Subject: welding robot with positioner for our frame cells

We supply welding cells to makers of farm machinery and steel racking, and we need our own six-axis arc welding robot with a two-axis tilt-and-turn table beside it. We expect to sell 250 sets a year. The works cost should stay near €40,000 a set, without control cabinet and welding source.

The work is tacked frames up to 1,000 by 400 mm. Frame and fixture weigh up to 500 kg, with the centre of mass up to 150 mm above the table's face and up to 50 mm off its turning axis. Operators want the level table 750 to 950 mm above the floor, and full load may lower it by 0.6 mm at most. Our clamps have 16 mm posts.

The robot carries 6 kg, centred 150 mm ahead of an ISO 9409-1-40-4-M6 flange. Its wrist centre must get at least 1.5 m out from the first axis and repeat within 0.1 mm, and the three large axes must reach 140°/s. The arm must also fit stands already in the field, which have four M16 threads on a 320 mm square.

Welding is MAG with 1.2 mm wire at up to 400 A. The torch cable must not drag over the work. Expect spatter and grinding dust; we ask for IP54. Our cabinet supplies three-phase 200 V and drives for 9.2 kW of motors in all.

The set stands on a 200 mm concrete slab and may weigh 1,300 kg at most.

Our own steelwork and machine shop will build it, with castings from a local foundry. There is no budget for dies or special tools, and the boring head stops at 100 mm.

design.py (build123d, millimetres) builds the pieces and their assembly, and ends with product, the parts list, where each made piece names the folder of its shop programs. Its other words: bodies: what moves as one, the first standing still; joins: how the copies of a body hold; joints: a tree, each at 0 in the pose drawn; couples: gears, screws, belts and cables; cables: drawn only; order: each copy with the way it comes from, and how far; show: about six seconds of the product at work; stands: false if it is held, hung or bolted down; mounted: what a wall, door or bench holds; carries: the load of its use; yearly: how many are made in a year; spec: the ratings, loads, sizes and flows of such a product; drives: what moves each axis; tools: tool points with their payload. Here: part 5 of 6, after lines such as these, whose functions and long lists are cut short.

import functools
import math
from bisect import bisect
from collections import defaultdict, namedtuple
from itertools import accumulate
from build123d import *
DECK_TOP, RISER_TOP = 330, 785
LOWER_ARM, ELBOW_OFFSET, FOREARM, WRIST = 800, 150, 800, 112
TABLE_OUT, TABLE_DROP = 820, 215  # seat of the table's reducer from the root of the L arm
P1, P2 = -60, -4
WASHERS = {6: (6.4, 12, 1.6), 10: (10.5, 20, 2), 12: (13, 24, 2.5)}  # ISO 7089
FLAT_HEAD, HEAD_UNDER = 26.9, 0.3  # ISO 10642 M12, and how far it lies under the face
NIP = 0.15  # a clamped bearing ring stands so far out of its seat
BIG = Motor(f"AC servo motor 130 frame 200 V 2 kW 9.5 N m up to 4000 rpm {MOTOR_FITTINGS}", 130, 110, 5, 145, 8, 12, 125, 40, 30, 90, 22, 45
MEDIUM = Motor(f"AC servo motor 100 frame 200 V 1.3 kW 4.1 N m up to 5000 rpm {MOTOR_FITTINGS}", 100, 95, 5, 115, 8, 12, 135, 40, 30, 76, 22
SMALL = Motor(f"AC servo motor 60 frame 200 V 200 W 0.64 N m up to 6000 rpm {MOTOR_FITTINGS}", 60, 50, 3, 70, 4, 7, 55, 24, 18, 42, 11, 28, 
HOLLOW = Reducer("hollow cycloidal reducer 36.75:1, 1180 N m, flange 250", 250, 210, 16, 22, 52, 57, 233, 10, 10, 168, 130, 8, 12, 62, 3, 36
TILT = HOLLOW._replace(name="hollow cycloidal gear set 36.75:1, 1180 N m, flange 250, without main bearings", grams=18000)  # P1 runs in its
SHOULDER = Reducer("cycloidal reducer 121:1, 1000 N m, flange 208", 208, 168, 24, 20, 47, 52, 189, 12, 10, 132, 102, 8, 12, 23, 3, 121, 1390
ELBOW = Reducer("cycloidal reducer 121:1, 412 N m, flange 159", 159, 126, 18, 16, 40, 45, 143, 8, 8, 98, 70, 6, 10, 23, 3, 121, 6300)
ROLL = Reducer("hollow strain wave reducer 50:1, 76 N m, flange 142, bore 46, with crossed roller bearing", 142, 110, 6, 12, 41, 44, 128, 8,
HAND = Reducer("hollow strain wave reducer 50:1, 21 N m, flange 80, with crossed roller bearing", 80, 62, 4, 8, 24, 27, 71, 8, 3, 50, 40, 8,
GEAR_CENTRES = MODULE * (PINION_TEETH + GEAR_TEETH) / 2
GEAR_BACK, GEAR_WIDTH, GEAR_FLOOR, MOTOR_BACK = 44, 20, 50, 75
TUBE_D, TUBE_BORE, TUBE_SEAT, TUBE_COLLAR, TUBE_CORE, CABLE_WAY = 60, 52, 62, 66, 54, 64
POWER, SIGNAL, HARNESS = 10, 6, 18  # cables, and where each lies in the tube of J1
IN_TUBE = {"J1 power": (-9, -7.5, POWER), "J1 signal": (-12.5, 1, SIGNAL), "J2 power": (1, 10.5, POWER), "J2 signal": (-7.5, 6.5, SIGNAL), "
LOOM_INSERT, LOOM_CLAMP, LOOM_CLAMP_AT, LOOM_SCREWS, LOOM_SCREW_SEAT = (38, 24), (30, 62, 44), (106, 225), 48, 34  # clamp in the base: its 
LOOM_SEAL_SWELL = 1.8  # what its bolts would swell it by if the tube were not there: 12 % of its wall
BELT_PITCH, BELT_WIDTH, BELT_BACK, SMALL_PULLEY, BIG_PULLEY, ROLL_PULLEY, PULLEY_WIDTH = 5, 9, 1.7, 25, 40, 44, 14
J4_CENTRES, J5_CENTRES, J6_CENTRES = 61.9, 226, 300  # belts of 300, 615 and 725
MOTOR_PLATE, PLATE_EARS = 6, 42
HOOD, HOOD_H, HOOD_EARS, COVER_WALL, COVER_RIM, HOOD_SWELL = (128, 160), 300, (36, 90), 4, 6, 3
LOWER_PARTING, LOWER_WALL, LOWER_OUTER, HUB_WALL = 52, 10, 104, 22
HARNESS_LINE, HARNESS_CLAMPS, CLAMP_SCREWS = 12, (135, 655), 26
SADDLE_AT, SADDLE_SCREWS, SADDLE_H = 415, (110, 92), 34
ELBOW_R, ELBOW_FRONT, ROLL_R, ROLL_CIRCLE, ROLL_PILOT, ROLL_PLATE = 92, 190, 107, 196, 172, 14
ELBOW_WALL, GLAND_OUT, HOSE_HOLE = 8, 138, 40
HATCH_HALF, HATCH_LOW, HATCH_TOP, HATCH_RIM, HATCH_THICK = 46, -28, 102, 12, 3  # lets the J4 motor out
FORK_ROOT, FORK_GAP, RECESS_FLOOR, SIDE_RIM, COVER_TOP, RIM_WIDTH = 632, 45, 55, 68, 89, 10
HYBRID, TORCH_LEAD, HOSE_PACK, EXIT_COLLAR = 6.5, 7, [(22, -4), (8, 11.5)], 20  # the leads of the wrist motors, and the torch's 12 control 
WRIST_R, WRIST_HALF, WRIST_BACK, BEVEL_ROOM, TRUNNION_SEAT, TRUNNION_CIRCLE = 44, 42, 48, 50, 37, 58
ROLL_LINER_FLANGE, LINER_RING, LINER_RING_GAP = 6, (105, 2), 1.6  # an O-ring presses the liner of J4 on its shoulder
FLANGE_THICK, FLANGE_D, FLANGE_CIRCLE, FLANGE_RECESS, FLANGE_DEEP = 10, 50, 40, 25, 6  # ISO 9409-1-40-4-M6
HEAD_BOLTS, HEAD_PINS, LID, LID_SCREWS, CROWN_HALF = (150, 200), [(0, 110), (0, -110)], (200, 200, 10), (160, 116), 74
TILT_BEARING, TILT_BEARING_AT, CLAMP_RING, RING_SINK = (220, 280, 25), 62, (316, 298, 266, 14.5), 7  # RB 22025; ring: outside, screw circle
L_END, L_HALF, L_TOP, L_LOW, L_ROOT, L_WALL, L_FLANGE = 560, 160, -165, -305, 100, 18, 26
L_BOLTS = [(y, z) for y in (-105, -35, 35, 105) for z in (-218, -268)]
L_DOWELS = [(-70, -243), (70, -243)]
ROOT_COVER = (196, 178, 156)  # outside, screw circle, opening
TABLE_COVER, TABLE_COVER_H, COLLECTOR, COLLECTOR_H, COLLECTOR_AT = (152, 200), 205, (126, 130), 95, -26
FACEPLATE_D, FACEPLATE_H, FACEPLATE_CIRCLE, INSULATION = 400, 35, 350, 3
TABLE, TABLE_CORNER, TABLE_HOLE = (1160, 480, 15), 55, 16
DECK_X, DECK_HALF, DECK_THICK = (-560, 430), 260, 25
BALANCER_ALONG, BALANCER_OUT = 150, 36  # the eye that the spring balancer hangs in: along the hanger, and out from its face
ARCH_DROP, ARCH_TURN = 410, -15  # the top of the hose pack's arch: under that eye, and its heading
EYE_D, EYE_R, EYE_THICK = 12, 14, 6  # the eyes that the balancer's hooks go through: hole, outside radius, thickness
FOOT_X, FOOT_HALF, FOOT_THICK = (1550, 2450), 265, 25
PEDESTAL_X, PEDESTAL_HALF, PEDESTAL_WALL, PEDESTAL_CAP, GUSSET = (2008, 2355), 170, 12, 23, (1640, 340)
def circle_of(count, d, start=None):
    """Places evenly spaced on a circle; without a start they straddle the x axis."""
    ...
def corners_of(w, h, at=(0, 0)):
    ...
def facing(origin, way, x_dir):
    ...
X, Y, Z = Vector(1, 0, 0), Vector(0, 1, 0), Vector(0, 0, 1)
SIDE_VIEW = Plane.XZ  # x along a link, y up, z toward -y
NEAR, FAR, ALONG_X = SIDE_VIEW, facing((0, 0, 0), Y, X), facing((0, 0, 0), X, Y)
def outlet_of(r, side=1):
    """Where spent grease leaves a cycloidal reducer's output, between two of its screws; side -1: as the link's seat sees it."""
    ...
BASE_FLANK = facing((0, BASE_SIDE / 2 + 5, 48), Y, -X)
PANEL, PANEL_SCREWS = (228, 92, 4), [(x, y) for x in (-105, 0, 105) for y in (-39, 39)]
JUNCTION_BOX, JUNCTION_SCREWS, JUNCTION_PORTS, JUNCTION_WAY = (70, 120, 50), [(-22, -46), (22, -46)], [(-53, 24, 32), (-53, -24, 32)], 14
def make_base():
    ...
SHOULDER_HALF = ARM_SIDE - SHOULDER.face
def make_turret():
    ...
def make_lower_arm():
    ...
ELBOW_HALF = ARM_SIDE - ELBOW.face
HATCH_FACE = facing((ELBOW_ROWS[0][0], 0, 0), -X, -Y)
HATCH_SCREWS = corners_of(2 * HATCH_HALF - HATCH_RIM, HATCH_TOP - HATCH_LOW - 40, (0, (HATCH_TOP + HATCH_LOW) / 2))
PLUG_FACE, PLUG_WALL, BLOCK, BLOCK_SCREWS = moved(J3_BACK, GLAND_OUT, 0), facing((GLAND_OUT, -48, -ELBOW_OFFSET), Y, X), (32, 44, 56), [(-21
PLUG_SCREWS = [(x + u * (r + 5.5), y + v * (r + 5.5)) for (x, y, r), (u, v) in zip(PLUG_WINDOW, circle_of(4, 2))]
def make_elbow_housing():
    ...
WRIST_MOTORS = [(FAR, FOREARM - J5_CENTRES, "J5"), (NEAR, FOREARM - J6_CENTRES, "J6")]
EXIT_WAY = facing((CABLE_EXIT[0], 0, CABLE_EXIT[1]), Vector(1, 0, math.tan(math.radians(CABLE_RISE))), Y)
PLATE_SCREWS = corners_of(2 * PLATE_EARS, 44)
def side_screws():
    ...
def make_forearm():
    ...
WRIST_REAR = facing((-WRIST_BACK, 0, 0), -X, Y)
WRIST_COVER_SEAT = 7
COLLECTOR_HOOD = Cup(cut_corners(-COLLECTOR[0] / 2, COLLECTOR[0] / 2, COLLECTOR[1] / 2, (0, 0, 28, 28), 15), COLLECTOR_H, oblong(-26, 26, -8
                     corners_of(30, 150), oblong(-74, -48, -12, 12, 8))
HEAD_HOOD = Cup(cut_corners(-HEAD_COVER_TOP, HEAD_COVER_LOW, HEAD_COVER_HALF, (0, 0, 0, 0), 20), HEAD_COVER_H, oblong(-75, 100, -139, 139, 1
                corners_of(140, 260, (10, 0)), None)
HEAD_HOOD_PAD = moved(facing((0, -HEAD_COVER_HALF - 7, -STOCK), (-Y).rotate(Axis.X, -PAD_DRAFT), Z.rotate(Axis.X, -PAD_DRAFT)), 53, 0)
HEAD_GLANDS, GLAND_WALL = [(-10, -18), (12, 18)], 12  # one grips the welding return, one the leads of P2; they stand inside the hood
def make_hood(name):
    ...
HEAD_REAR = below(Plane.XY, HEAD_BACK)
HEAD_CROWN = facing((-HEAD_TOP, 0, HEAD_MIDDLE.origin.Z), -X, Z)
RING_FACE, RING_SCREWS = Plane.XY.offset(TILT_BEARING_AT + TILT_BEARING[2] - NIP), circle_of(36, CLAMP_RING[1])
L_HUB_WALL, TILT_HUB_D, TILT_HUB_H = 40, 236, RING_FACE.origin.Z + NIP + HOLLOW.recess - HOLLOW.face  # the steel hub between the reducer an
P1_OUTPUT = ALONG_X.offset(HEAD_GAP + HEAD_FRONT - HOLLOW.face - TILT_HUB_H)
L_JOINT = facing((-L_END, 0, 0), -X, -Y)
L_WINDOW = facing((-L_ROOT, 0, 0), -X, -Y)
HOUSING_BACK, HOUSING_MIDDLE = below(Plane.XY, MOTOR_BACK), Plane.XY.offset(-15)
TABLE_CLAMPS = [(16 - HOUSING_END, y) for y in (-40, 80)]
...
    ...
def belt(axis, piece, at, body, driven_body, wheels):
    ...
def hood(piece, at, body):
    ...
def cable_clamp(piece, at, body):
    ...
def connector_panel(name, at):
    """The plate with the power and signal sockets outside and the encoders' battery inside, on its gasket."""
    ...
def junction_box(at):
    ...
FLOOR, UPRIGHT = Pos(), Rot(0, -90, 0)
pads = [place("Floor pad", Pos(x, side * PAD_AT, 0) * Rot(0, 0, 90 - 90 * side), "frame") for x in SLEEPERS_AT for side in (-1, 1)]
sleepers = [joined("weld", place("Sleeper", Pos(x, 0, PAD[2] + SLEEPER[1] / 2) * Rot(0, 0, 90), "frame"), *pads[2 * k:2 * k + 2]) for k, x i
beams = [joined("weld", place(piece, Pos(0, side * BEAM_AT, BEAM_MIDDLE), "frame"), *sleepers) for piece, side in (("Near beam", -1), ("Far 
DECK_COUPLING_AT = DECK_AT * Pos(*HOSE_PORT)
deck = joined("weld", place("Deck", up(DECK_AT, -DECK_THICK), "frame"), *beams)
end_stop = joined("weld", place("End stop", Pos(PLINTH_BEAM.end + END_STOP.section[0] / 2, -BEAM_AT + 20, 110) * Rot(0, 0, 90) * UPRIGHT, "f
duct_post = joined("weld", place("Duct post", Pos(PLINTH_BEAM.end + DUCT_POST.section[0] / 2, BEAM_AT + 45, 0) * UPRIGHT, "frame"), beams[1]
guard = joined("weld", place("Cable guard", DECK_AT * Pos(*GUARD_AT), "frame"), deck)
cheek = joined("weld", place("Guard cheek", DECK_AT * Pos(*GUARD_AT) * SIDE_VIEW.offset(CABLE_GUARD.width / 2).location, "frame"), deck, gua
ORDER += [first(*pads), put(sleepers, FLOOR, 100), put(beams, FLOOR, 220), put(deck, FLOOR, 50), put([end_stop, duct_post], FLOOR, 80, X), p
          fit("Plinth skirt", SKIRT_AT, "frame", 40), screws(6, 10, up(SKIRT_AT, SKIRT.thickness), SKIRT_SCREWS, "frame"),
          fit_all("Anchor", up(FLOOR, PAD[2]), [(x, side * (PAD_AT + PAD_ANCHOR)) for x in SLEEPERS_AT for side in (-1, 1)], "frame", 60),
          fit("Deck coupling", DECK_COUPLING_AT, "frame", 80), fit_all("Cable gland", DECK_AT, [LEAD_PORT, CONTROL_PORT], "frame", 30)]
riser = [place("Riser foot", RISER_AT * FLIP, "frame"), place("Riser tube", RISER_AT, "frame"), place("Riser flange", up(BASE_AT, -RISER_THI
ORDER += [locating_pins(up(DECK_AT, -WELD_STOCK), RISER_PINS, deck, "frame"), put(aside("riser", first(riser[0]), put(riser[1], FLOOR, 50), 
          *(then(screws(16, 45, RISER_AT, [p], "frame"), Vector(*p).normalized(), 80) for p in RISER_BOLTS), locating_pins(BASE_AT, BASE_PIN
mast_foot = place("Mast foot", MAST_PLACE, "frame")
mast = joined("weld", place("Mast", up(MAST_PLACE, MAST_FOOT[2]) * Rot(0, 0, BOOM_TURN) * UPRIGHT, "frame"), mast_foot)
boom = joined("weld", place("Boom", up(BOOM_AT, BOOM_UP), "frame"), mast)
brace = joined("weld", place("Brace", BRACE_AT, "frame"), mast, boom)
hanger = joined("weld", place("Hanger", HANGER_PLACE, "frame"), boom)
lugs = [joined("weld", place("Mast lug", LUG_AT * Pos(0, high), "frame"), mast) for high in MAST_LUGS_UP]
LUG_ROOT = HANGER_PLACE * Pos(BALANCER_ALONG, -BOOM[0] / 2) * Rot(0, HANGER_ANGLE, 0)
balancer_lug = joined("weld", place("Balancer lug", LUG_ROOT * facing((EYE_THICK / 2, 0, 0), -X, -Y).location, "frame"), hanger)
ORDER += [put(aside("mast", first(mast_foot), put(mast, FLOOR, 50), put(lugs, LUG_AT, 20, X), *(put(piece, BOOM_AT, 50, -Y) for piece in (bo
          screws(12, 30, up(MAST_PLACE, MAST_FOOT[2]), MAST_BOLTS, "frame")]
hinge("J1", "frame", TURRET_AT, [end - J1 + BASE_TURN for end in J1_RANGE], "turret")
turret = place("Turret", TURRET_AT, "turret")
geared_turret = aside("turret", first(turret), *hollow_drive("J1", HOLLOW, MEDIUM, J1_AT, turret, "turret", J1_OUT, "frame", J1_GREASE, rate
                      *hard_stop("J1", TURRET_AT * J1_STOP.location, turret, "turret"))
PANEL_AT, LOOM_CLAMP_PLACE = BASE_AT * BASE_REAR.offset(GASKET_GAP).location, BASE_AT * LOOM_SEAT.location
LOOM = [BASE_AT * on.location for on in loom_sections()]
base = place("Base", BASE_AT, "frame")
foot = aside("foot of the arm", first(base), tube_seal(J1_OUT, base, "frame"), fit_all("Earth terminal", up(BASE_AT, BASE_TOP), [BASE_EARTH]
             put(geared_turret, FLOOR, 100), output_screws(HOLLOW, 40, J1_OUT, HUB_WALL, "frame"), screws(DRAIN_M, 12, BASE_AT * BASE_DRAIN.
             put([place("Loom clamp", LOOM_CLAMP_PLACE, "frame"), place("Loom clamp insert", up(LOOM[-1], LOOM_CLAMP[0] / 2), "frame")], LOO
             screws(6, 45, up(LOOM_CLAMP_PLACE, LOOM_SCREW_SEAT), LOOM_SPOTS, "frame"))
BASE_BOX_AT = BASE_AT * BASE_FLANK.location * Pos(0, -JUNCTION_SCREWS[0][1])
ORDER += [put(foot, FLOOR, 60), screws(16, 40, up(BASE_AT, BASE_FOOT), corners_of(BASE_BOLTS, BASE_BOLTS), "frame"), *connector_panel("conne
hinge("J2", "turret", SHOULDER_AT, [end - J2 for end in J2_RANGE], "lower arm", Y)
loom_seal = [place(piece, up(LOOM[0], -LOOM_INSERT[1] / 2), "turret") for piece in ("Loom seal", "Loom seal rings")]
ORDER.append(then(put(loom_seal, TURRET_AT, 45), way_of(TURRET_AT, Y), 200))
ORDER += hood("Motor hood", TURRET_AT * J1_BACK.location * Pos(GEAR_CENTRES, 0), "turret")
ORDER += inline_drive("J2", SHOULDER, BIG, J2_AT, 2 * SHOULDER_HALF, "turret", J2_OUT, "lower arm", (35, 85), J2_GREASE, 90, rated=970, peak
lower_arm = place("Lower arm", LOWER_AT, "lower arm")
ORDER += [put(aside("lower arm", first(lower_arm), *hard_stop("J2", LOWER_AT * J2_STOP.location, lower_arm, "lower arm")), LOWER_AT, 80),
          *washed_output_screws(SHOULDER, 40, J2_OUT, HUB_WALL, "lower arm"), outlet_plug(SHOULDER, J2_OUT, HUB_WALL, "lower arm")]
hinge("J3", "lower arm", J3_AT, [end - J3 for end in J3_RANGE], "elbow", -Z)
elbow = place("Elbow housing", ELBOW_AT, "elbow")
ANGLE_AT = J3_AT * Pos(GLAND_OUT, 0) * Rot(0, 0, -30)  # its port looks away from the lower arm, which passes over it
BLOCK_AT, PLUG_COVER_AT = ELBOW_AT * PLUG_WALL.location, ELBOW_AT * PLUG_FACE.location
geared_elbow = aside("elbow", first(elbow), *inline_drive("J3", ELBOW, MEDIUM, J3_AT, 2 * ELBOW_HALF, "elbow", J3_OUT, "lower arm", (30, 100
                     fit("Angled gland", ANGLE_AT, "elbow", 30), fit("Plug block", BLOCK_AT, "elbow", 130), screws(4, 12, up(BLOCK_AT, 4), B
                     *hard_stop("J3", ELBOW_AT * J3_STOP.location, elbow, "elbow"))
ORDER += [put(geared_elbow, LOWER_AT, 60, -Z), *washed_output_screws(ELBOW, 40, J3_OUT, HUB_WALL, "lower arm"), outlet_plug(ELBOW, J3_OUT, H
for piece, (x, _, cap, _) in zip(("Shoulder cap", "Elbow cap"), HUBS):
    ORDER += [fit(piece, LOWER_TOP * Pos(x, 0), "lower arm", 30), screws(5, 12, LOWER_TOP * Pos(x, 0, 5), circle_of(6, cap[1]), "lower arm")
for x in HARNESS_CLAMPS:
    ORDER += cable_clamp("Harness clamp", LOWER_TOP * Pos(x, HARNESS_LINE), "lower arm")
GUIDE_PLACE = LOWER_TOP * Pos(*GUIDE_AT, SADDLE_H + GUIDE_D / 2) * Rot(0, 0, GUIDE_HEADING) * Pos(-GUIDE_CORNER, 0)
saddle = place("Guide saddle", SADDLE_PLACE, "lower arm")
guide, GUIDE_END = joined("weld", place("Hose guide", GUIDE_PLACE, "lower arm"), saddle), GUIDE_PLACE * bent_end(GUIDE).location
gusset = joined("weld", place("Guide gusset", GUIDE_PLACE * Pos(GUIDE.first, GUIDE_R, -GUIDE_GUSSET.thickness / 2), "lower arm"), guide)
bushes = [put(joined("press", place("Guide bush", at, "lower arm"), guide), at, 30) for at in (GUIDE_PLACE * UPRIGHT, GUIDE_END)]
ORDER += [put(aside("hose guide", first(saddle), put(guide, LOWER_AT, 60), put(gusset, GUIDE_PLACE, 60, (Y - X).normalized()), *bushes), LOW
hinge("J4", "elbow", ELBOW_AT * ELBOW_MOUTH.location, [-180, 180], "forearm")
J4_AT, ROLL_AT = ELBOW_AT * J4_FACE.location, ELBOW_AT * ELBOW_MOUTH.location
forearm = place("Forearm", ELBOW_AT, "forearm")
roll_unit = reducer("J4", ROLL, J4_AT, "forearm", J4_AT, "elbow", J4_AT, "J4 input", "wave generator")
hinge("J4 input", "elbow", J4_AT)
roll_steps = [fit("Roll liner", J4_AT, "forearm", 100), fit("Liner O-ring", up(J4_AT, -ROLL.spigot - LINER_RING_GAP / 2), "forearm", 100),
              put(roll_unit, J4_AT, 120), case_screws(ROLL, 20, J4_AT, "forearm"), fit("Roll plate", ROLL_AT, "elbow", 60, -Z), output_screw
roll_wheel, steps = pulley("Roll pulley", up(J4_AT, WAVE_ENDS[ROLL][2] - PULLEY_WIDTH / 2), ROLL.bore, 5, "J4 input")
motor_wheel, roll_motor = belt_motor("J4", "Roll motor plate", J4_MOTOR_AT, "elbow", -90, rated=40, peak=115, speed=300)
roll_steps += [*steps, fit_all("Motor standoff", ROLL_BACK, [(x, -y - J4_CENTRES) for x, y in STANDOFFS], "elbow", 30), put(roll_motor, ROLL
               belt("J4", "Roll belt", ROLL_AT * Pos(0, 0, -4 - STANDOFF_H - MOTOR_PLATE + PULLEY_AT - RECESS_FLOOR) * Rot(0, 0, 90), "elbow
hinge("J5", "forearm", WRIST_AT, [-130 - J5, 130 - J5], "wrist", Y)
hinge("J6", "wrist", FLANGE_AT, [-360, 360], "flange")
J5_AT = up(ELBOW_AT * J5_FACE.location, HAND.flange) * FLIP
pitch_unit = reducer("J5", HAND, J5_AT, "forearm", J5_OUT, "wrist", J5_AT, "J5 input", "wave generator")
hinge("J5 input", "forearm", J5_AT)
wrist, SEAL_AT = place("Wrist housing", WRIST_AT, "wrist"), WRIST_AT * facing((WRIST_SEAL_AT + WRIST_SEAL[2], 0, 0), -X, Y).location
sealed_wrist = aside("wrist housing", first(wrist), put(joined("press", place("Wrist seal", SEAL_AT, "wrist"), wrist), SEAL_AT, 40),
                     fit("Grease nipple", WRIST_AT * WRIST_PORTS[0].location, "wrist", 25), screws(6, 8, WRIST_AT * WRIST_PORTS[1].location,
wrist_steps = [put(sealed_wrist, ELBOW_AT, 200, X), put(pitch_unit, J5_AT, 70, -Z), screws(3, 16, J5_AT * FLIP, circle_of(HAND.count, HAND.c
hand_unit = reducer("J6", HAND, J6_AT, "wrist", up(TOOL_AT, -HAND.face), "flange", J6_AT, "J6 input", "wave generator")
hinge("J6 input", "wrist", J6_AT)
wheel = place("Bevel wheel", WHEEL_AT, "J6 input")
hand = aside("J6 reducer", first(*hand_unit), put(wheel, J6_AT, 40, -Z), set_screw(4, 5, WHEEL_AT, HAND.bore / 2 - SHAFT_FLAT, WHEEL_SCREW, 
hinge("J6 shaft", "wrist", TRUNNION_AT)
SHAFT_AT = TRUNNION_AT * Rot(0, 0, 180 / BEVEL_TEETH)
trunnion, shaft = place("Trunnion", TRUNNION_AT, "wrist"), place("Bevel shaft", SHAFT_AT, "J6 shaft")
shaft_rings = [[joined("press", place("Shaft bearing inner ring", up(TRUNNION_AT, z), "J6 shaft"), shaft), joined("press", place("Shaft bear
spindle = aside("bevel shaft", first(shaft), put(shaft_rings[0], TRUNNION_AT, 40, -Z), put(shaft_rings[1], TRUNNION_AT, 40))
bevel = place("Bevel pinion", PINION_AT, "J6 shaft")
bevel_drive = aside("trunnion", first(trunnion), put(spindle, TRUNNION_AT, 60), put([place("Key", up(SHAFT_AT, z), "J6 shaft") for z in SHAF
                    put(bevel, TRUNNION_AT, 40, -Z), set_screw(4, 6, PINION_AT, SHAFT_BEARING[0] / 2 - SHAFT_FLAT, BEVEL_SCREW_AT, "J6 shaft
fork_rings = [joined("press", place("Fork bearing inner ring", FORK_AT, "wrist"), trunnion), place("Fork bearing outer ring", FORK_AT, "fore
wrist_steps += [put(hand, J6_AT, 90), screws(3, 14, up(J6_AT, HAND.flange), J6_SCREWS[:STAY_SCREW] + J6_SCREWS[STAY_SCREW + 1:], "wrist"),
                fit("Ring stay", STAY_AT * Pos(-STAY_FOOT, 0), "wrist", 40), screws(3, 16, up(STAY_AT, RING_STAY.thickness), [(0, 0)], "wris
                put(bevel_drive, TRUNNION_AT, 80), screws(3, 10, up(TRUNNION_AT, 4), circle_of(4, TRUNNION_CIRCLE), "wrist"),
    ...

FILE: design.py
# The J6 belt passes J5, so its motor turns one more degree for each of J5; the couples hold with J5 still
WRIST_DRIVES = [("Pitch pulley", J5_AT * Pos(0, 0, WAVE_ENDS[HAND][2] + PULLEY_WIDTH / 2) * FLIP, HAND.bore, "J5 input", "Pitch belt", dict(rated=21, peak=44, speed=300)),
                ("Shaft pulley", up(SHAFT_AT, PULLEY_AT - TRUNNION_SEAT), SHAFT_BEARING[0], "J6 shaft", "Flange belt", {"rated": 21, "peak": 44, "speed": 500, "with": "J5"})]

for (side, x, axis), (piece, at, bore, body, band, drive) in zip(WRIST_MOTORS, WRIST_DRIVES):
    side_at = ELBOW_AT * side.location
    driven_wheel, steps = pulley(piece, at, bore, 10, body)
    motor_wheel, motor = belt_motor(axis, "Wrist motor plate", side_at * Pos(x, 0, RECESS_FLOOR), "forearm", 180 * (side is NEAR), **drive)
    wrist_steps += [*steps, put(motor, side_at, 140), screws(4, 12, side_at * Pos(x, 0, RECESS_FLOOR + MOTOR_PLATE), PLATE_SCREWS, "forearm"),
                    belt(axis, band, side_at * Pos(FOREARM, 0, PULLEY_AT) * Rot(0, 0, 180), "forearm", body, [motor_wheel, driven_wheel]),
                    fit("Wrist cover", up(side_at, SIDE_RIM), "forearm", 30), screws(4, 14, up(side_at, SIDE_RIM + WRIST_COVER_SEAT), side_screws(), "forearm")]
EXIT_AT = ELBOW_AT * EXIT_WAY.offset(EXIT_COLLAR).location
ORDER += [put(aside("forearm", first(forearm), put(joined("press", place("Exit grommet", EXIT_AT, "forearm"), forearm), EXIT_AT, 20), *roll_steps, *wrist_steps), ROLL_AT, 160), screws(6, 25, up(ROLL_AT, ROLL_PLATE), circle_of(6, ROLL_CIRCLE, 0), "elbow")]
HATCH_AT = ELBOW_AT * HATCH_FACE.location
hatch = place("Elbow hatch", HATCH_AT, "elbow")
grommet = joined("snap", place("Grommet", up(HATCH_AT, HATCH_THICK), "elbow"), hatch)
ORDER += [put(aside("hatch", first(hatch), put(grommet, HATCH_AT, 30)), HATCH_AT, 30), screws(4, 12, up(HATCH_AT, HATCH_THICK), HATCH_SCREWS, "elbow"),
          fit("Plug cover", PLUG_COVER_AT, "elbow", 30), screws(4, 12, up(PLUG_COVER_AT, PLUG_COVER.thickness), PLUG_SCREWS, "elbow"), fit("Cable gland", up(PLUG_COVER_AT, PLUG_COVER.thickness), "elbow", 30)]

# ---------------------------------------------------------------- torch
SHOCK_AT, COUPLING_AT = up(FLANGE_AT, MOUNT_H), WRIST_AT * WRIST_REAR.location
BODY_AT, SEAM_PLATE_AT = up(SHOCK_AT, SHOCK_L), up(SHOCK_AT, 6)
NECK_AT = BODY_AT * facing((0, 0, TORCH_BODY_L - NECK_GRIP), -Y, Z).location
TIP_AT, NOZZLE_AT = (NECK_AT * bent_end(NECK, back).location for back in (0, NOZZLE_GRIP))
neck = [*(place(piece, NECK_AT, "flange") for piece in ("Torch neck", "Neck insulation", "Neck jacket", "Neck liner")),
        place("Neck O-ring", NECK_AT * ALONG_X.offset(NECK_RING_AT).location, "flange"), place("Neck nut", up(BODY_AT, TORCH_BODY_L), "flange")]
feed = [place(piece, COUPLING_AT, "wrist") for piece in ("Hose coupling", "Current tube", "Current tube sleeve", "Wire liner")]
joined("crimp", feed[1], feed[0])
joined("press", feed[2], feed[1])  # shrunk on
mount = place("Torch mount", FLANGE_AT, "flange")
rotary = [joined("press", place("Rotary joint", FLANGE_AT, "flange"), mount), *(place(piece, FLANGE_AT, "flange") for piece in ("Flexible lead", "Lead jacket"))]
DRIVE_ROLL_AT, PRESSURE_ROLL_AT = (BODY_AT * on.location for on in FEED_AXES)
torch = [place("Torch body", BODY_AT, "flange"), place("Pull motor", DRIVE_ROLL_AT, "flange"), place("Drive roll", DRIVE_ROLL_AT, "wire feed"), place("Pressure roll", PRESSURE_ROLL_AT, "pressure roll")]
hinge("wire feed", "flange", DRIVE_ROLL_AT)
hinge("pressure roll", "flange", PRESSURE_ROLL_AT)
DRIVES.append({"joint": "wire feed", "by": torch[1:3], "rated": 0.5, "peak": 1, "speed": 2600})  # pulls with 60 N, at up to 22 m a minute
insulator = aside("torch mount", first(mount), fit_all("Threaded insert", SHOCK_AT, SHOCK_SCREWS, "flange", 20), put(joined("press", place("Dowel 6x12", SHOCK_AT * Pos(*MOUNT_PIN[0], -8), "flange"), mount), SHOCK_AT, 20))
seam = aside("seam sensor", first(place("Sensor arm", SEAM_PLATE_AT, "flange")), fit("Seam sensor", SEAM_PLATE_AT * Pos(SEAM_AT, 0, SENSOR_ARM.thickness), "flange", 20), screws(4, 12, SEAM_PLATE_AT * FLIP, SEAM_SCREWS, "flange"))
ORDER += [fit("Hand liner", up(FLANGE_AT, -FLANGE_DEEP), "flange", HAND_LINER_L + 20), pin := fit_all("Dowel 6x12", up(FLANGE_AT, -6), FLANGE_PIN, "flange", 20), put(insulator, FLANGE_AT, 20),
          fit_all("Washer M6", up(SHOCK_AT, -MOUNT_SINK), FLANGE_SCREWS, "flange", 30), screws(6, 16, up(SHOCK_AT, WASHERS[6][2] - MOUNT_SINK), FLANGE_SCREWS, "flange"),
          put([place("Slip ring rotor", FLANGE_AT, "flange"), place("Slip ring stator", FLANGE_AT, "wrist")], FLANGE_AT, 40), set_screw(4, 8, FLANGE_AT, MOUNT_D / 2, SLIP_SCREW_AT, "flange"),
          screws(3, 8, FLANGE_AT * SLIP_PAD.offset(RING_STAY.thickness).location, [(0, 0)], "wrist"), put(rotary, FLANGE_AT, 30), fit("Shock sensor", SHOCK_AT, "flange", 90), put(seam, FLANGE_AT, 80),
          screws(4, 16, up(SEAM_PLATE_AT, SENSOR_ARM.thickness), SHOCK_SCREWS, "flange", 90), put(torch, BODY_AT, 50), *(screws(4, 10, BODY_AT * on.location, [(0, 0)], "flange") for on in BODY_SCREWS),
          set_screw(4, 5, DRIVE_ROLL_AT, PULL_LOCK_TIP, PULL_LOCK_AT, "flange"),
          put(feed, COUPLING_AT, WIRE_LINER_L + 20), put(neck, FLANGE_AT, 40), fit("Contact tip", TIP_AT, "flange", 30),
          put([joined("clamp", place("Nozzle insulator", NOZZLE_AT, "flange"), neck[2]), place("Gas nozzle", NOZZLE_AT, "flange")], TIP_AT, 70)]
joined("press", pin["put"][0], flange["put"][0])

# The hose pack's arch hangs on the balancer, which is set to 25 N. As the arm reaches out, the cord swings after it and pays out, and the rising run leans along
BALANCER_AT = LUG_ROOT * Pos(0, -BALANCER_OUT, -HOOK_SEAT)
HOSE_CLAMP_PLACE = Pos(*spot(LUG_ROOT, 0, -BALANCER_OUT, -ARCH_DROP)) * Rot(0, 0, ARCH_TURN)
CORD_AT, HOOK_AT = up(BALANCER_AT, -BALANCER_OUTLET), up(HOSE_CLAMP_PLACE, ARCH_EYE + HOOK_SEAT) * Rot(0, 0, 90) * FLIP
balancer = [joined("linked", place("Balancer", BALANCER_AT, "frame"), balancer_lug), place("Balancer stop", CORD_AT, "hose arch"), place("Balancer hook", HOOK_AT, "hose arch"),
            place("Balancer latch", BALANCER_AT, "frame"), place("Balancer latch", HOOK_AT, "hose arch")]
hose_clamp = joined("linked", place("Hose clamp", HOSE_CLAMP_PLACE, "hose arch"), balancer[2])
JOINTS.append({"name": "balancer cord", "type": "cord", "on": "frame", "moves": "hose arch", "at": spot(CORD_AT, 0, 0, 0), "axis": way_of(FLOOR, -Z), "range": [0, CORD_STROKE], "holds_by": balancer[:2]})
UNHOOK = (EYE_D - 1) / 2  # lifted so far off its seat, a hook's tip passes through the eye
ORDER += [then(put(balancer, BALANCER_AT, UNHOOK), way_of(BALANCER_AT, X), 80), then(put(hose_clamp, HOOK_AT, UNHOOK, -Z), way_of(HOOK_AT, -X), 80)]
# The ties only bundle the two hoses, and ride on them; each with the pack's heading
HOSE_TIES = [(-322, -100, 1930, (6, 0, -8)), (-195, -65, 1735, (6, -1, -7)), (-20, -90, 1560, (7, -3, -4))]
ORDER.append({"put": [place("Hose tie", Plane(p[:3], z_dir=p[3]).location, "frame") for p in HOSE_TIES], "in_place": "tied"})

# ---------------------------------------------------------------- pedestal: MAG fillet welds; P1
plate = place("Positioner foot", PEDESTAL_AT, "frame")
sides = [joined("weld", place("Pedestal side", up(PEDESTAL_AT, FOOT_THICK) * SIDE_VIEW.offset(y).location, "frame"), plate) for y in (PEDESTAL_HALF - PEDESTAL_WALL, -PEDESTAL_HALF)]
stitches = [joined("weld", place("Stitch weld", PEDESTAL_AT * Pos(PEDESTAL_X[1] - STITCH_L - k * STITCH_PITCH, y * PEDESTAL_HALF, FOOT_THICK) * Rot(0, 0, 90 - 90 * y), "frame"), plate, side)
            for side, y in zip(sides, (-1, 1)) for k in range(STITCHES)]
WEBS_AT = [up(PEDESTAL_AT, FOOT_THICK) * facing((x, 0, 0), -X, -Y).location for x in (PEDESTAL_X[0] + 10 + PEDESTAL_WALL, PEDESTAL_X[1] - 10)]
WEB_PANEL_AT, HAND_HOLE_AT = WEBS_AT[0] * WEB_PANEL.offset(GASKET_GAP).location, WEBS_AT[0] * WEB_HAND_HOLE.location
webs = [joined("weld", place(piece, at, "frame"), plate, *sides) for piece, at in zip(("Socket web", "Pedestal web"), WEBS_AT)]
CAP_AT = up(PEDESTAL_AT, PEDESTAL_TOP)
cap = joined("weld", place("Pedestal top", up(CAP_AT, -PEDESTAL_CAP), "frame"), *sides, *webs)
hinge("P1", "frame", L_AT, [-180 - P1, 180 - P1], "L arm", X)
P1_OUT = up(under(L_AT, P1_OUTPUT, HOLLOW), -TILT_HUB_H)
head = place("Tilt head", HEAD_PLACE, "frame")
HOOD_AT, LID_AT = HEAD_PLACE * HEAD_REAR.location, HEAD_PLACE * HEAD_CROWN.location
HEAD_BOX_AT = HOOD_AT * HEAD_HOOD_PAD.location
geared_head = aside("tilt head", first(head), *hollow_drive("P1", TILT, BIG, HEAD_PLACE, head, "frame", P1_OUT, "L arm", rated=1170, peak=2900, speed=50))
pedestal = aside("pedestal", first(plate), put(sides, FLOOR, 50), put(stitches, FLOOR, 20), put(webs, FLOOR, 600), put(cap, FLOOR, 50), locating_pins(CAP_AT, CAP_PINS, cap, "frame"), put(geared_head, FLOOR, 50),
                 screws(16, 45, up(CAP_AT, -PEDESTAL_CAP) * FLIP, corners_of(*HEAD_BOLTS, (HEAD_AT, 0)), "frame"), fit_all("Cable gland", CAP_AT, CAP_PORTS, "frame", 30),
                 *connector_panel("connector plate of the positioner", WEB_PANEL_AT), fit_all("Earth terminal", up(WEBS_AT[0], PEDESTAL_WALL), [WEB_EARTH], "frame", 30),
                 fit("Hand hole cover", HAND_HOLE_AT, "frame", 30), screws(5, 10, up(HAND_HOLE_AT, HAND_COVER.thickness), HAND_SCREWS, "frame"))
glanded_hood = aside("head hood", first(place("Head hood", HOOD_AT, "frame")), fit_all("Cable gland", up(HEAD_BOX_AT, -GLAND_WALL) * FLIP, [(x, -y) for x, y in HEAD_GLANDS], "frame", 30))
DUCT_PLACE = Pos(PLINTH_BEAM.end + DUCT_POST.section[0] + DUCT.width / 2, DUCT_AT, 0) * Rot(0, 0, 90)
ORDER += [put(pedestal, FLOOR, 50), fit_all("Anchor", up(PEDESTAL_AT, FOOT_THICK), FOOT_ANCHORS, "frame", 60),
          fit("Floor duct", DUCT_PLACE, "frame", 50), fit_all("Duct anchor", up(DUCT_PLACE, DUCT.thickness), [(DUCT_BRIM / 2 + DUCT_SPAN / 2 + y, x) for x, y in DUCT_ANCHORS], "frame", 30),
          put(glanded_hood, HOOD_AT, HEAD_HOOD.height + 20), screws(5, 16, up(HOOD_AT, COVER_RIM + 1), HEAD_HOOD.screws, "frame"), *junction_box(HEAD_BOX_AT), fit("Head lid", LID_AT, "frame", 30), screws(6, 20, up(LID_AT, LID[2]), corners_of(*LID_SCREWS), "frame")]

# ---------------------------------------------------------------- L arm and P2
l_arm = place("L arm", L_AT, "L arm")
WINDOW_AT, JOINT_AT = L_AT * L_WINDOW.location, L_AT * L_JOINT.location
hub, RING_AT = place("Tilt hub", up(P1_OUT, HOLLOW.face), "L arm"), HEAD_PLACE * RING_FACE.offset(NIP + CLAMP_RING[3]).location
tilt_rings = [place(f"Tilt bearing {ring_name} ring", up(HEAD_PLACE, TILT_BEARING_AT), body) for ring_name, body in (("inner", "L arm"), ("outer", "frame"))]
ORDER += [put(aside("tilt hub", first(hub), tube_seal(P1_OUT, hub, "L arm"), output_dowel(HOLLOW, up(P1_OUT, TILT_HUB_H), hub, "L arm", "Dowel"),
                    outlet_plug(HOLLOW, P1_OUT, TILT_HUB_H - NIP, "L arm")), P1_OUT, 70), put(tilt_rings, P1_OUT, 60),
          fit("Clamp ring", RING_AT * FLIP, "frame", 40, -Z), screws(6, 20, up(RING_AT, -RING_SINK), RING_SCREWS, "frame"),
          put(l_arm, L_AT, 120, -X), output_screws(HOLLOW, 90, P1_OUT, TILT_HUB_H + L_HUB_WALL, "L arm", 120),
          *(then(step, way_of(L_AT, Z), 230) for step in (fit("Root cover", WINDOW_AT, "L arm", 30), screws(5, 12, up(WINDOW_AT, ROOT_LID.thickness), circle_of(4, ROOT_COVER[1]), "L arm"))),
          locating_pins(JOINT_AT, L_DOWELS, l_arm, "L arm")]
hinge("P2", "L arm", TABLE_AT, [-360 - P2, 360 - P2], "table")
housing = place("Table housing", HOUSING_AT, "L arm")
FACEPLATE_AT, UNDER_AT = up(TABLE_AT, HOLLOW.face), HOUSING_AT * HOUSING_BACK.location
geared_housing = aside("table housing", first(housing), *hollow_drive("P2", HOLLOW, BIG, HOUSING_AT, housing, "L arm", TABLE_AT, "table", rated=1170, peak=2900, speed=70))
faceplate, FIXTURE_AT, SUNK_AT = place("Faceplate", FACEPLATE_AT, "table"), up(TABLE_AT, TABLE_UNDER), up(TABLE_AT, TABLE_UNDER + TABLE[2] - HEAD_UNDER)
table, pins = place("Fixture plate", FIXTURE_AT, "table"), pin_pair("16x32", up(FIXTURE_AT, TABLE[2] - 1) * FLIP, TABLE_PINS, "table", 40)
blank = fit_all("Blanking plug", up(FIXTURE_AT, TABLE[2] - 0.5), [outlet_of(HOLLOW)], "table", 20)
fixture = aside("fixture plate", first(joined("press", table, *pins["put"], *blank["put"])), pins, blank,
                fit("Current shaft", up(TABLE_AT, CONTACT_AT + DISC_H), "table", 30, -Z), fit("Countersunk screw M12x35", SUNK_AT, "table", 50))
RIM_AT = FACEPLATE_AT * BUSH_SEAT.location
bushes = fit_all("Insulating bush", RIM_AT, TABLE_BOLTS + TABLE_PINS, "table", 40)
insulated_faceplate = aside("faceplate", first(joined("press", faceplate, *bushes["put"])), tube_seal(TABLE_AT, faceplate, "table"), bushes,
                            fit("Insulating ring", RIM_AT, "table", 40), fit("Nut ring", up(RIM_AT, INSULATION), "table", 40))
COLLECTOR_PLACE, CONTACT_PLACE, DISC_AT = UNDER_AT * Pos(COLLECTOR_AT, 0), up(HOUSING_AT, CONTACT_AT) * FLIP, up(TABLE_AT, CONTACT_AT)
HOLDER_AT = up(UNDER_AT, COLLECTOR_H - COVER_WALL) * FLIP
brush = aside("contact", first(place("Contact holder", HOLDER_AT, "L arm")), fit("Contact spring", up(CONTACT_PLACE, PUCK_TOP), "L arm", 40, -Z), fit("Current contact", CONTACT_PLACE, "L arm", 70, -Z),
              set_screw(4, 10, HOLDER_AT, STEM_FLAT + 0.2, KEY_SCREW_AT, "L arm"), fit("Brush", CONTACT_PLACE, "L arm", 20, -Z), screws(4, 12, up(CONTACT_PLACE, BRUSH_WEAR + 4) * FLIP, [(0, 0)], "L arm"))
collector = aside("collector", first(place("Collector hood", COLLECTOR_PLACE, "L arm")), put(brush, HOLDER_AT, 100), screws(4, 14, up(UNDER_AT, COLLECTOR_H), circle_of(2, 30, 90), "L arm"))
ORDER += [put(geared_housing, JOINT_AT, 60), then(screws(12, 45, up(JOINT_AT, -L_FLANGE) * FLIP, [(y, -z) for y, z in L_BOLTS], "L arm"), way_of(L_AT, -Z), 130),
          put(insulated_faceplate, TABLE_AT, 40), output_screws(HOLLOW, 40, TABLE_AT, HUB_WALL, "table"), outlet_plug(HOLLOW, TABLE_AT, HUB_WALL, "table"),
          fit("Insulating disc", up(FACEPLATE_AT, FACEPLATE_H), "table", 20), put(fixture, TABLE_AT, 220), fit_all("Countersunk screw M12x55", SUNK_AT, TABLE_BOLTS, "table", 70),
          fit("Slip disc", DISC_AT, "table", 30, -Z), screws(6, 16, up(DISC_AT, DISC_SINK) * FLIP, [(0, 0)], "table"),
          put(collector, UNDER_AT, 120), screws(5, 16, up(COLLECTOR_PLACE, COVER_RIM + 1), COLLECTOR_HOOD.screws, "L arm"), *hood("Table motor hood", UNDER_AT * Pos(GEAR_CENTRES, 0), "L arm")]
for piece, p in zip(("Lead clamp", "Motor lead clamp"), TABLE_CLAMPS):
    ORDER += cable_clamp(piece, UNDER_AT * Pos(*p), "L arm")

# ---------------------------------------------------------------- the work on the table
TABLE_TOP = up(FIXTURE_AT, TABLE[2])
work = place("Workpiece", TABLE_TOP, "table")
ORDER.append(put(work, TABLE_TOP, 60))

for (x, y), grip in zip(CLAMP_HOLES, ("Red clamp grip", "Black clamp grip")):
    clamp_at = TABLE_TOP * Pos(x, y) * Rot(0, 0, 180 - math.degrees(math.asin((WORK_RAIL - y) / CLAMP_REACH)))
    clamp = joined("clamp", place("Table clamp", clamp_at, "table"), "Fixture plate-1")  # its post cocks and jams in the hole as the spindle bears on the work
    ORDER.append(put([clamp, joined("press", place(grip, clamp_at * Pos(CLAMP_REACH, 0, GRIP_AT), "table"), clamp)], TABLE_TOP, 60))


# ================================================================ cables and hoses
CABLES, SOCKET_BACK, TAILS_AT = [], PANEL[2] + SOCKET_SEAL - 18, (SOCKETS_AT[0][0] + 20, SOCKETS_AT[1][0])


def lead(d, *legs, finish="black rubber", beside=0):
    """A cable along legs of (body, frame, points); a point is (x, y, z), or (x, y, z, its heading). beside: how far it lies from that line, in a pack."""
    points = [(body, Vector(spot(at, *p[:3])), Vector(way_of(at, p[3])) if len(p) > 3 else None) for body, at, *some in legs for p in some]
    chords = [(b[1] - a[1]) / (b[1] - a[1]).length ** 2 for a, b in zip(points, points[1:])]
    ways = [(way or before + after).normalized() for (*_, way), before, after in zip(points, [Vector()] + chords, chords + [Vector()])]
    if beside:
        across = list(accumulate(ways[::-1], lambda side, way: way.cross(side).cross(way).normalized(), initial=Vector(way_of(ELBOW_AT, -Y))))[:0:-1]
        points = [(body, p + side * beside, way) for (body, p, way), side in zip(points, across)]
    CABLES.append({"d": d, "finish": finish, "through": [[body, [round(v, 1) for v in p], [round(v, 3) for v in way]] for (body, p, _), way in zip(points, ways)]})


def into_motor(axis, body, socket=0):
    m, at = MOTORS[axis]
    point, way = motor_sockets(m)[socket]
    return body, at, (*point, -way)


def from_socket(k, y, z, via, name):
    """From a socket in the base through the loom's clamp and seal; y and z: where the cable leaves the socket; via: a point on its way to the clamp."""
    lay = (*IN_TUBE[name][:2], 0, Z)
    return [("frame", PANEL_AT, (TAILS_AT[k] - y, z, SOCKET_BACK, -Z)), ("frame", BASE_AT, via), *(("frame", at, lay) for at in LOOM[:0:-1]), ("turret", up(LOOM[0], -LOOM_INSERT[1]), lay), ("turret", LOOM[0], lay)]


HARNESS_UP, BOARD_LEAD = LOWER_OUTER + CLAMP_H / 2, BOARD_AT[0] + BOARD_PLUG[0]

# The arm: J1 and J2 straight from the sockets, J3 to J6 through the harness to the plug block in the elbow
lead(POWER, *from_socket(0, -6, 10, (-160, -37, 65), "J1 power"), ("turret", TURRET_AT, (-22, -40, 274), (-61, -70, 255, (-4, 0, -3)), (-126, -61, 280, (-0.1, 0.1, 1))), into_motor("J1", "turret"))
lead(SIGNAL, *from_socket(1, 7, 6, (-150, -40, 77), "J1 signal"), ("turret", TURRET_AT, (-22, -20, 264), (-58, -69, 245, (-9, -3, -4)), (-112, -70, 241, (-1, 0.1, 0.2)), (-148, -65, 275, (-0.2, 0.1, 1))), into_motor("J1", "turret", 1))
lead(POWER, *from_socket(0, 14, -5, (-160, -13, 51), "J2 power"), ("turret", TURRET_AT, (-14, 34, 310), (-4, 94, 392), (33, 160, 421, Y)), into_motor("J2", "turret"))
lead(SIGNAL, *from_socket(1, 7, -2, (-164, -31, 76), "J2 signal"), ("turret", TURRET_AT, (-24, 28, 300), (-6, 96, 364), (33, 180, 389, Y)), into_motor("J2", "turret", 1))
lead(HARNESS, *from_socket(0, -8, -5, (-161, -33, 51), "harness"), ("turret", TURRET_AT, (-4, -74, 301, (-0.1, -1, 0)), (-5, -147, 295, (0.1, -1, 0))),
     ("lower arm", LOWER_AT, (-95, 8, 124), (0, 6, 130, X), (HARNESS_CLAMPS[0] - 16, HARNESS_LINE, HARNESS_UP, X), (SADDLE_AT, HARNESS_LINE, HARNESS_UP, X), (HARNESS_CLAMPS[1] + 16, HARNESS_LINE, HARNESS_UP, X),
      (738, 2, 142)), ("elbow", ELBOW_AT, (44, -278, -160), (114, -248, -84), (170, -152, -58)), ("elbow", ANGLE_AT, (0, ANGLE_PORT[1], ANGLE_PORT[0], -Y)))
lead(HARNESS, ("elbow", ANGLE_AT, (0, 0, -2, -Z)), ("elbow", BLOCK_AT, (0, 0, 0, Z)))
for d, socket, x in ((POWER, 0, 3.5), (SIGNAL, 1, -5)):
    lead(d, ("elbow", BLOCK_AT, (2 * x, 8, BLOCK[2], Z)), ("elbow", PLUG_COVER_AT, (x, 0, -8, Z), (x, 0, PLUG_COVER.thickness + 26, Z)), into_motor("J3", "elbow", socket))
lead(HYBRID, ("elbow", BLOCK_AT, (10, -14, BLOCK[2], Z)), ("elbow", ELBOW_AT, (GLAND_OUT + 10, 38, -104, Z), (116, 44, -40), (80, 52, 4), (67, 52, J4_CENTRES - 22, Z)), into_motor("J4", "elbow"))
for axis, x, side in (("J5", FOREARM - J5_CENTRES, -1), ("J6", FOREARM - J6_CENTRES, 1)):
    lead(HYBRID, ("elbow", BLOCK_AT, (5 * side - 5, -14, BLOCK[2], Z)), ("elbow", ELBOW_AT, (GLAND_OUT - 10 + 5 * side, 38, -106, (-0.3, 0, 1)), (102, 14 + 7 * side, -44, Z), (130, 5 * side, -13.5, X), (166, 5 * side, -13.5, X)),
         ("forearm", ELBOW_AT, (264, 5 * side, -13.5, X), (400, 33 * side, -54, X), (x - 24, 33 * side, -54, X)), into_motor(axis, "forearm"))
for at in (PANEL_AT, WEB_PANEL_AT):  # each battery to its signal socket
    lead(4, ("frame", at, (TAILS_AT[1], -7, SOCKET_BACK, -Z), (54, -23, -61), (6, -19, -82), (BOARD_LEAD, 0, -BOARD_STANDOFF - 20, Z), (BOARD_LEAD, 0, -BOARD_STANDOFF - 8, Z)))
# The torch's control cores: signal socket, junction box, under the deck to the deck coupling, inside the torch hose to the hose coupling, and over the slip ring to each sensor and the pull motor
lead(TORCH_LEAD, ("frame", PANEL_AT, (TAILS_AT[1] + 7, -6, SOCKET_BACK, -Z)), ("frame", BASE_AT, (-177, -49, 28), (-136, 39, 54), (-59, 90, 62), (0, 140, 62, Y)), ("frame", BASE_AT * BASE_FLANK.location, (0, JUNCTION_WAY, 0, Z)))
UNDER_DECK = DECK_TOP - DECK_THICK - 50
lead(10, ("frame", BASE_AT, (0, BASE_FLANK.origin.Y + 22, 133, Z), (4, 252, 172, Y), (10, 292, 126, -Z)),
     ("frame", FLOOR, (222, 170, 680, -Z), (262, 112, 470), (*LEAD_PORT, DECK_TOP + 24, -Z), (*LEAD_PORT, DECK_TOP - DECK_THICK, -Z), (LEAD_PORT[0] - 50, LEAD_PORT[1] - 12, UNDER_DECK, (-4, -1, 0)),
      (CONTROL_PORT[0] + 50, CONTROL_PORT[1] + 12, UNDER_DECK, (-4, -1, 0)), (*CONTROL_PORT, DECK_TOP - DECK_THICK, Z), (*CONTROL_PORT, DECK_TOP + 24, Z), (CONTROL_PORT[0] - 47, CONTROL_PORT[1], DECK_TOP + 68, (-1, 0, -0.2))),
     ("frame", DECK_COUPLING_AT, (CONTROL_SOCKET[0], 0, CONTROL_SOCKET[1], -X)))
lead(TORCH_LEAD, ("wrist", COUPLING_AT, (0, *CONTROL_SOCKET, Y)), ("wrist", WRIST_AT, (-22, 0, -68, X)), ("wrist", FLANGE_AT, (*SLIP_SOCKET, Z)))
lead(5, ("flange", FLANGE_AT, (*SLIP_OUTLETS[0], MOUNT_H, Z), (24, 62, 62)), ("flange", DRIVE_ROLL_AT, (0, PULL_MOTOR[0] / 2, PULL_SEAT + PULL_MOTOR[1] - 10, -Y)))
lead(4, ("flange", FLANGE_AT, (*SLIP_OUTLETS[1], MOUNT_H, Z)), ("flange", SHOCK_AT, (2, 22, SHOCK_PIVOT - 6, -Y)))
lead(SIGNAL, ("flange", FLANGE_AT, (*SLIP_OUTLETS[2], MOUNT_H, Z), (-43, 50, 61, -X)), ("flange", SEAM_PLATE_AT, (SEAM_AT, 16, 34, -Y)))
lead(4, ("frame", BASE_BOX_AT, (*JUNCTION_PORTS[0], -X)), ("frame", FLOOR, (262, 150, 860), (285, 190, 740, -Z), (250, 150, 580), (278, 104, 460), *((LEAD_PORT[0] + 7, LEAD_PORT[1], DECK_TOP + z, -Z) for z in (24, -10))), finish="#c8242c rubber")
lead(6, ("frame", HEAD_BOX_AT, (*JUNCTION_PORTS[0], (-2, 0, 1)), (-76, 0, 46, -Y), (*JUNCTION_PORTS[1], (2, 0, -1))))  # bridges the interlock sockets while the table has no powered fixture

# The torch: current, wire and gas from the deck over the balancer's clamp and the guide, and through the hollow J4 to the wrist.
# The pack slides in guide and liner; the arch under the balancer gives it slack for J1 and J2, the loop at the elbow for J3, so that the wire runs in along J6
ELBOW_LOOPS = [(-200, -205, -118), (-208, -115, -44), (-115, -22, -8)], [(-215, -200, -112), (-255, -118, -38), (-185, -58, 12), (-75, -14, 26)]
for (d, beside), loop, finish in zip(HOSE_PACK, ELBOW_LOOPS, ("black rubber", "#7d8296 rubber")):
    lead(d, ("frame", FLOOR, (*HOSE_PORT, DECK_TOP + COUPLING_H, Z), (-585, 0, 700), (-680, 70, 1180), (-620, 35, 1600), (-540, -40, 1880)),
         *(("hose arch", up(HOSE_CLAMP_PLACE, -ARCH_R) * Rot(0, side * ARCH_ANGLE / 2, 0), (0, 0, ARCH_R, X)) for side in (-1, 0, 1)),
         ("frame", FLOOR, *HOSE_TIES, (100, -165, 1527)),
         ("lower arm", GUIDE_PLACE, (-4, 0, 0, X), (GUIDE.first, 0, 0, X)), ("lower arm", GUIDE_END, (0, 0, -GUIDE.last, Z), (0, 0, 4, Z)),
         ("elbow", ELBOW_AT, *loop, (20, 0, 3, X), (166, 0, 2.5, X)),
         ("forearm", ELBOW_AT, (253, 0, 2.5, X)), ("forearm", EXIT_AT, (0, 0, -EXIT_COLLAR, Z), (0, 0, 6, Z)), ("forearm", ELBOW_AT, (466, 0, 100), (595, 0, 131), (752, 0, 157, X)),
         ("wrist", COUPLING_AT, (0, 0, COUPLING_H, -Z)), finish=finish, beside=beside)
lead(CORD_D, ("frame", CORD_AT, (0, 0, 0, -Z)), ("hose arch", HOOK_AT, (0, 0, -CORD_END, Z)), finish="steel")  # the balancer's cord

# The positioner: from the sockets in the pedestal, P1 directly; P2 and the welding return through the junction box, the hollow P1 and the L arm
for d, socket, off in ((POWER, 0, 3.5), (SIGNAL, 1, -5)):
    lead(d, ("frame", WEB_PANEL_AT, (TAILS_AT[socket] - 10, 0, SOCKET_BACK, -Z)), ("frame", CAP_AT, (CAP_PORTS[1][0] + off, CAP_PORTS[1][1], -PEDESTAL_CAP - 30, Z), (CAP_PORTS[1][0] + off, CAP_PORTS[1][1], 26, Z)),
         ("frame", HEAD_PLACE, (200 + 20 * socket, -60, -150 - 20 * socket), (140 + 25 * socket, -77, -152 - 50 * socket, -X)), into_motor("P1", "frame", socket))
lead(HARNESS, ("frame", WEB_PANEL_AT, (TAILS_AT[0] + 10, 0, SOCKET_BACK, -Z)), ("frame", CAP_AT, (*CAP_PORTS[0], -PEDESTAL_CAP - 30, Z), (*CAP_PORTS[0], 26, Z)), ("frame", HEAD_BOX_AT, (0, -120, 22, Y), (0, -JUNCTION_BOX[1] / 2 + 21, 22, Y)))
CLAMPED_AT = -TABLE_DROP - MOTOR_BACK - CLAMP_H / 2
for d, gland, (u, v), y, socket in ((RETURN_LEAD, HEAD_GLANDS[0], (-5, 0), TABLE_CLAMPS[0][1], None), (POWER, Vector(HEAD_GLANDS[1]) + X * 3.5, (7.5, 0), TABLE_CLAMPS[1][1] + 3, 0),
                                    (SIGNAL, Vector(HEAD_GLANDS[1]) - X * 5, (2, -9), TABLE_CLAMPS[1][1] - 5, 1)):
    if socket is None:
        channel = (-66, -62, -160), (-150, -72, -232), (-250, -56, -256), (-400, -26, -280)
        ends = [("L arm", UNDER_AT, (-112, 0, 17, (8, 0, 1))), ("L arm", CONTACT_PLACE * LEAD_SEAT.location, (0, 0, 0, -Z))]
    else:
        channel = [(x, side - 7.5 * socket, z) for x, side, z in ((-60, -42, -165), (-160, -40, -246), (-280, 38, -262), (-412, 76, -280))]
        loop = [(x + i * socket, side + j * socket, z) for x, side, z, i, j in ((-140, 148, 42, 4, -7), (-56, 228, 62, 2, -8), (2, 192, 48, -7, -4), (8, 138, 28, -8, 0))]
        ends = [("L arm", UNDER_AT, *loop, (54, 82 - 8 * socket, 16, X), (80 + 32 * socket, 80 - 4 * socket, 18, X), (109 + 32 * socket, 77, 48, Z)), into_motor("P2", "L arm", socket)]
    lead(d, ("frame", HEAD_BOX_AT, *((*tuple(gland)[:2], z, -Z) for z in (0, -GLAND_WALL - 46))), ("frame", HEAD_PLACE, (v, -1.5 * u, -MOTOR_BACK - 20, Z), (v, -1.5 * u, TUBE_END, Z)),
         ("L arm", L_AT, (-6, 1.5 * u, -v, -X), (-60, 2 * u - 14, -54, (0, -0.3, -1)), *channel, (20 - L_END, y, CLAMPED_AT, -X), (-L_END - 32, y, CLAMPED_AT, -X)), *ends)

def copies(name, piece):
    return [at * piece for at in PLACES[name]]


if __name__ == "__main__":
    assembly = Compound(children=[
        *copies("Floor pad", make_floor_pad()),  # Floor pad
        *copies("Sleeper", make_sleeper()),  # Sleeper
        *copies("Near beam", make_near_beam()),  # Near beam
        *copies("Far beam", make_far_beam()),  # Far beam
        *copies("Deck", make_deck()),  # Deck
        *copies("End stop", make_end_stop()),  # End stop
        *copies("Duct post", make_duct_post()),  # Duct post
        *copies("Cable guard", make_cable_guard()),  # Cable guard
        *copies("Guard cheek", make_guard_cheek()),  # Guard cheek
        *copies("Plinth skirt", make_plinth_skirt()),  # Plinth skirt
        *copies("Anchor", make_anchor()),  # Anchor
        *copies("Deck coupling", make_deck_coupling()),  # Deck coupling
        *copies("Hose coupling", make_hose_coupling()),  # Hose coupling
        *copies("Current tube", make_current_tube()),  # Current tube
        *copies("Current tube sleeve", make_current_tube_sleeve()),  # Current tube sleeve
        *copies("Wire liner", make_wire_liner()),  # Wire liner
        *copies("Cable gland", make_gland()),  # Cable gland
        *copies("Riser foot", make_riser_foot()),  # Riser foot
        *copies("Riser tube", make_riser_tube()),  # Riser tube
        *copies("Riser flange", make_riser_flange()),  # Riser flange
        *copies("Mast foot", make_mast_foot()),  # Mast foot
        *copies("Mast", make_mast()),  # Mast
        *copies("Mast lug", make_mast_lug()),  # Mast lug
        *copies("Boom", make_boom()),  # Boom
        *copies("Brace", make_brace()),  # Brace
        *copies("Hanger", make_hanger()),  # Hanger
        *copies("Balancer lug", make_balancer_lug()),  # Balancer lug
        *copies("Balancer", make_balancer()),  # Balancer
        *copies("Balancer stop", make_balancer_stop()),  # Balancer stop
        *copies("Balancer hook", make_balancer_hook()),  # Balancer hook
        *copies("Balancer latch", make_balancer_latch()),  # Balancer latch
        *copies("Hose clamp", make_hose_clamp()),  # Hose clamp
        *copies("Hose tie", make_hose_tie()),  # Hose tie
        *copies("Turret", make_turret()),  # Turret
        *copies("Cable tube", make_cable_tube()),  # Cable tube
        *copies("Hollow reducer case", make_reducer_case(HOLLOW)),  # Hollow reducer case
        *copies("Hollow reducer output", make_reducer_output(HOLLOW)),  # Hollow reducer output
        *copies("Hollow reducer input sleeve", make_reducer_sleeve()),  # Hollow reducer input sleeve
        *copies("Hollow reducer main bearing", make_reducer_bearing(HOLLOW)),  # Hollow reducer main bearing
        *copies("Hollow reducer lip seal", make_reducer_seal(HOLLOW)),  # Hollow reducer lip seal
        *copies("Hollow reducer O-ring", make_reducer_o_ring(HOLLOW)),  # Hollow reducer O-ring
        *copies("Centre gear", make_centre_gear()),  # Centre gear
        *copies("Gear bearing outer ring", make_bearing_ring(GEAR_BEARING, False)),  # Gear bearing outer ring
        *copies("Gear bearing inner ring", make_bearing_ring(GEAR_BEARING, True)),  # Gear bearing inner ring
        *copies("Medium motor stator", make_motor_stator(MEDIUM)),  # Medium motor stator
        *copies("Medium motor rotor", make_motor_rotor(MEDIUM)),  # Medium motor rotor
        *copies("Medium motor winding", make_motor_winding(MEDIUM)),  # Medium motor winding
        *copies("Medium motor brake", make_motor_brake(MEDIUM)),  # Medium motor brake
        *copies("Medium motor encoder", make_motor_encoder(MEDIUM)),  # Medium motor encoder
        *copies("Medium motor O-ring", make_motor_seal(MEDIUM)),  # Medium motor O-ring
        *copies("Medium motor bearing", make_motor_bearing(MEDIUM)),  # Medium motor bearing
        *copies("Pinion", make_pinion()),  # Pinion
        *copies("End washer", make_end_washer()),  # End washer
        *copies("Grease nipple", make_grease_nipple()),  # Grease nipple
        *copies("Stop block", make_stop_block()),  # Stop block
        *copies("Buffer", make_buffer()),  # Buffer
        *copies("Connector plate", make_connector_plate()),  # Connector plate
        *copies("Power socket", make_power_socket()),  # Power socket
        *copies("Power socket gasket", make_power_socket_gasket()),  # Power socket gasket
        *copies("Harness socket", make_round_socket()),  # Harness socket
        *copies("Harness socket gasket", make_round_socket_gasket()),  # Harness socket gasket
        *copies("Board standoff", make_standoff(3, 5.5, BOARD_STANDOFF, 4)),  # Board standoff
        *copies("Battery board", make_battery_board()),  # Battery board
        *copies("Base", make_base()),  # Base
        *copies("Tube seal", make_tube_seal()),  # Tube seal
        *copies("Earth terminal", make_earth_terminal()),  # Earth terminal
        *copies("Connector gasket", make_connector_gasket()),  # Connector gasket
        *copies("Junction box", make_junction_box()),  # Junction box
        *copies("Loom clamp", make_loom_clamp()),  # Loom clamp
        *copies("Loom clamp insert", make_loom_rubber(LOOM_INSERT[0], 0.3)),  # Loom clamp insert
        *copies("Loom seal", make_loom_rubber(TUBE_BORE, LOOM_SEAL_SWELL)),  # Loom seal
        *copies("Loom seal rings", make_loom_seal_rings()),  # Loom seal rings
        *copies("Motor hood", make_hood("Motor hood")),  # Motor hood
        *copies("Shoulder reducer case", make_reducer_case(SHOULDER)),  # Shoulder reducer case
        *copies("Shoulder reducer output", make_reducer_output(SHOULDER)),  # Shoulder reducer output
        *copies("Shoulder reducer input gear", make_reducer_input_gear(SHOULDER, 2 * SHOULDER_HALF)),  # Shoulder reducer input gear
        *copies("Shoulder reducer main bearing", make_reducer_bearing(SHOULDER)),  # Shoulder reducer main bearing
        *copies("Shoulder reducer lip seal", make_reducer_seal(SHOULDER)),  # Shoulder reducer lip seal
        *copies("Shoulder reducer O-ring", make_reducer_o_ring(SHOULDER)),  # Shoulder reducer O-ring
        *copies("Big motor stator", make_motor_stator(BIG)),  # Big motor stator
        *copies("Big motor rotor", make_motor_rotor(BIG)),  # Big motor rotor
        *copies("Big motor winding", make_motor_winding(BIG)),  # Big motor winding
        *copies("Big motor brake", make_motor_brake(BIG)),  # Big motor brake
        *copies("Big motor encoder", make_motor_encoder(BIG)),  # Big motor encoder
        *copies("Big motor O-ring", make_motor_seal(BIG)),  # Big motor O-ring
        *copies("Big motor bearing", make_motor_bearing(BIG)),  # Big motor bearing
        *copies("Lower arm", make_lower_arm()),  # Lower arm
        *copies("Washer M12", make_washer(12)),  # Washer M12
        *copies("Elbow housing", make_elbow_housing()),  # Elbow housing
        *copies("Elbow reducer case", make_reducer_case(ELBOW)),  # Elbow reducer case
        *copies("Elbow reducer output", make_reducer_output(ELBOW)),  # Elbow reducer output
        *copies("Elbow reducer input gear", make_reducer_input_gear(ELBOW, 2 * ELBOW_HALF)),  # Elbow reducer input gear
        *copies("Elbow reducer main bearing", make_reducer_bearing(ELBOW)),  # Elbow reducer main bearing
        *copies("Elbow reducer lip seal", make_reducer_seal(ELBOW)),  # Elbow reducer lip seal
        *copies("Elbow reducer O-ring", make_reducer_o_ring(ELBOW)),  # Elbow reducer O-ring
        *copies("Angled gland", make_angled_gland()),  # Angled gland
        *copies("Washer M10", make_washer(10)),  # Washer M10
        *copies("Shoulder cap", make_shoulder_cap()),  # Shoulder cap
        *copies("Elbow cap", make_elbow_cap()),  # Elbow cap
        *copies("Harness clamp", make_cable_clamp(HARNESS)),  # Harness clamp
        *copies("Guide saddle", make_guide_saddle()),  # Guide saddle
        *copies("Hose guide", make_hose_guide()),  # Hose guide
        *copies("Guide gusset", make_guide_gusset()),  # Guide gusset
        *copies("Guide bush", make_guide_bush()),  # Guide bush
        *copies("Forearm", make_forearm()),  # Forearm
        *copies("Exit grommet", make_exit_grommet()),  # Exit grommet
        *copies("Roll reducer case", make_reducer_case(ROLL)),  # Roll reducer case
        *copies("Roll reducer output", make_reducer_output(ROLL)),  # Roll reducer output
        *copies("Roll reducer wave generator", make_wave_generator(ROLL)),  # Roll reducer wave generator
        *copies("Roll reducer main bearing", make_reducer_bearing(ROLL)),  # Roll reducer main bearing
        *copies("Roll reducer lip seal", make_reducer_seal(ROLL)),  # Roll reducer lip seal
        *copies("Roll liner", make_roll_liner()),  # Roll liner
        *copies("Liner O-ring", make_o_ring(*LINER_RING)),  # Liner O-ring
        *copies("Roll plate", make_roll_plate()),  # Roll plate
        *copies("Roll pulley", make_pulley(ROLL_PULLEY, ROLL.bore)),  # Roll pulley
        *copies("Small motor stator", make_motor_stator(SMALL)),  # Small motor stator
        *copies("Small motor rotor", make_motor_rotor(SMALL)),  # Small motor rotor
        *copies("Small motor winding", make_motor_winding(SMALL)),  # Small motor winding
        *copies("Small motor brake", make_motor_brake(SMALL)),  # Small motor brake
        *copies("Small motor encoder", make_motor_encoder(SMALL)),  # Small motor encoder
        *copies("Small motor bearing", make_motor_bearing(SMALL)),  # Small motor bearing
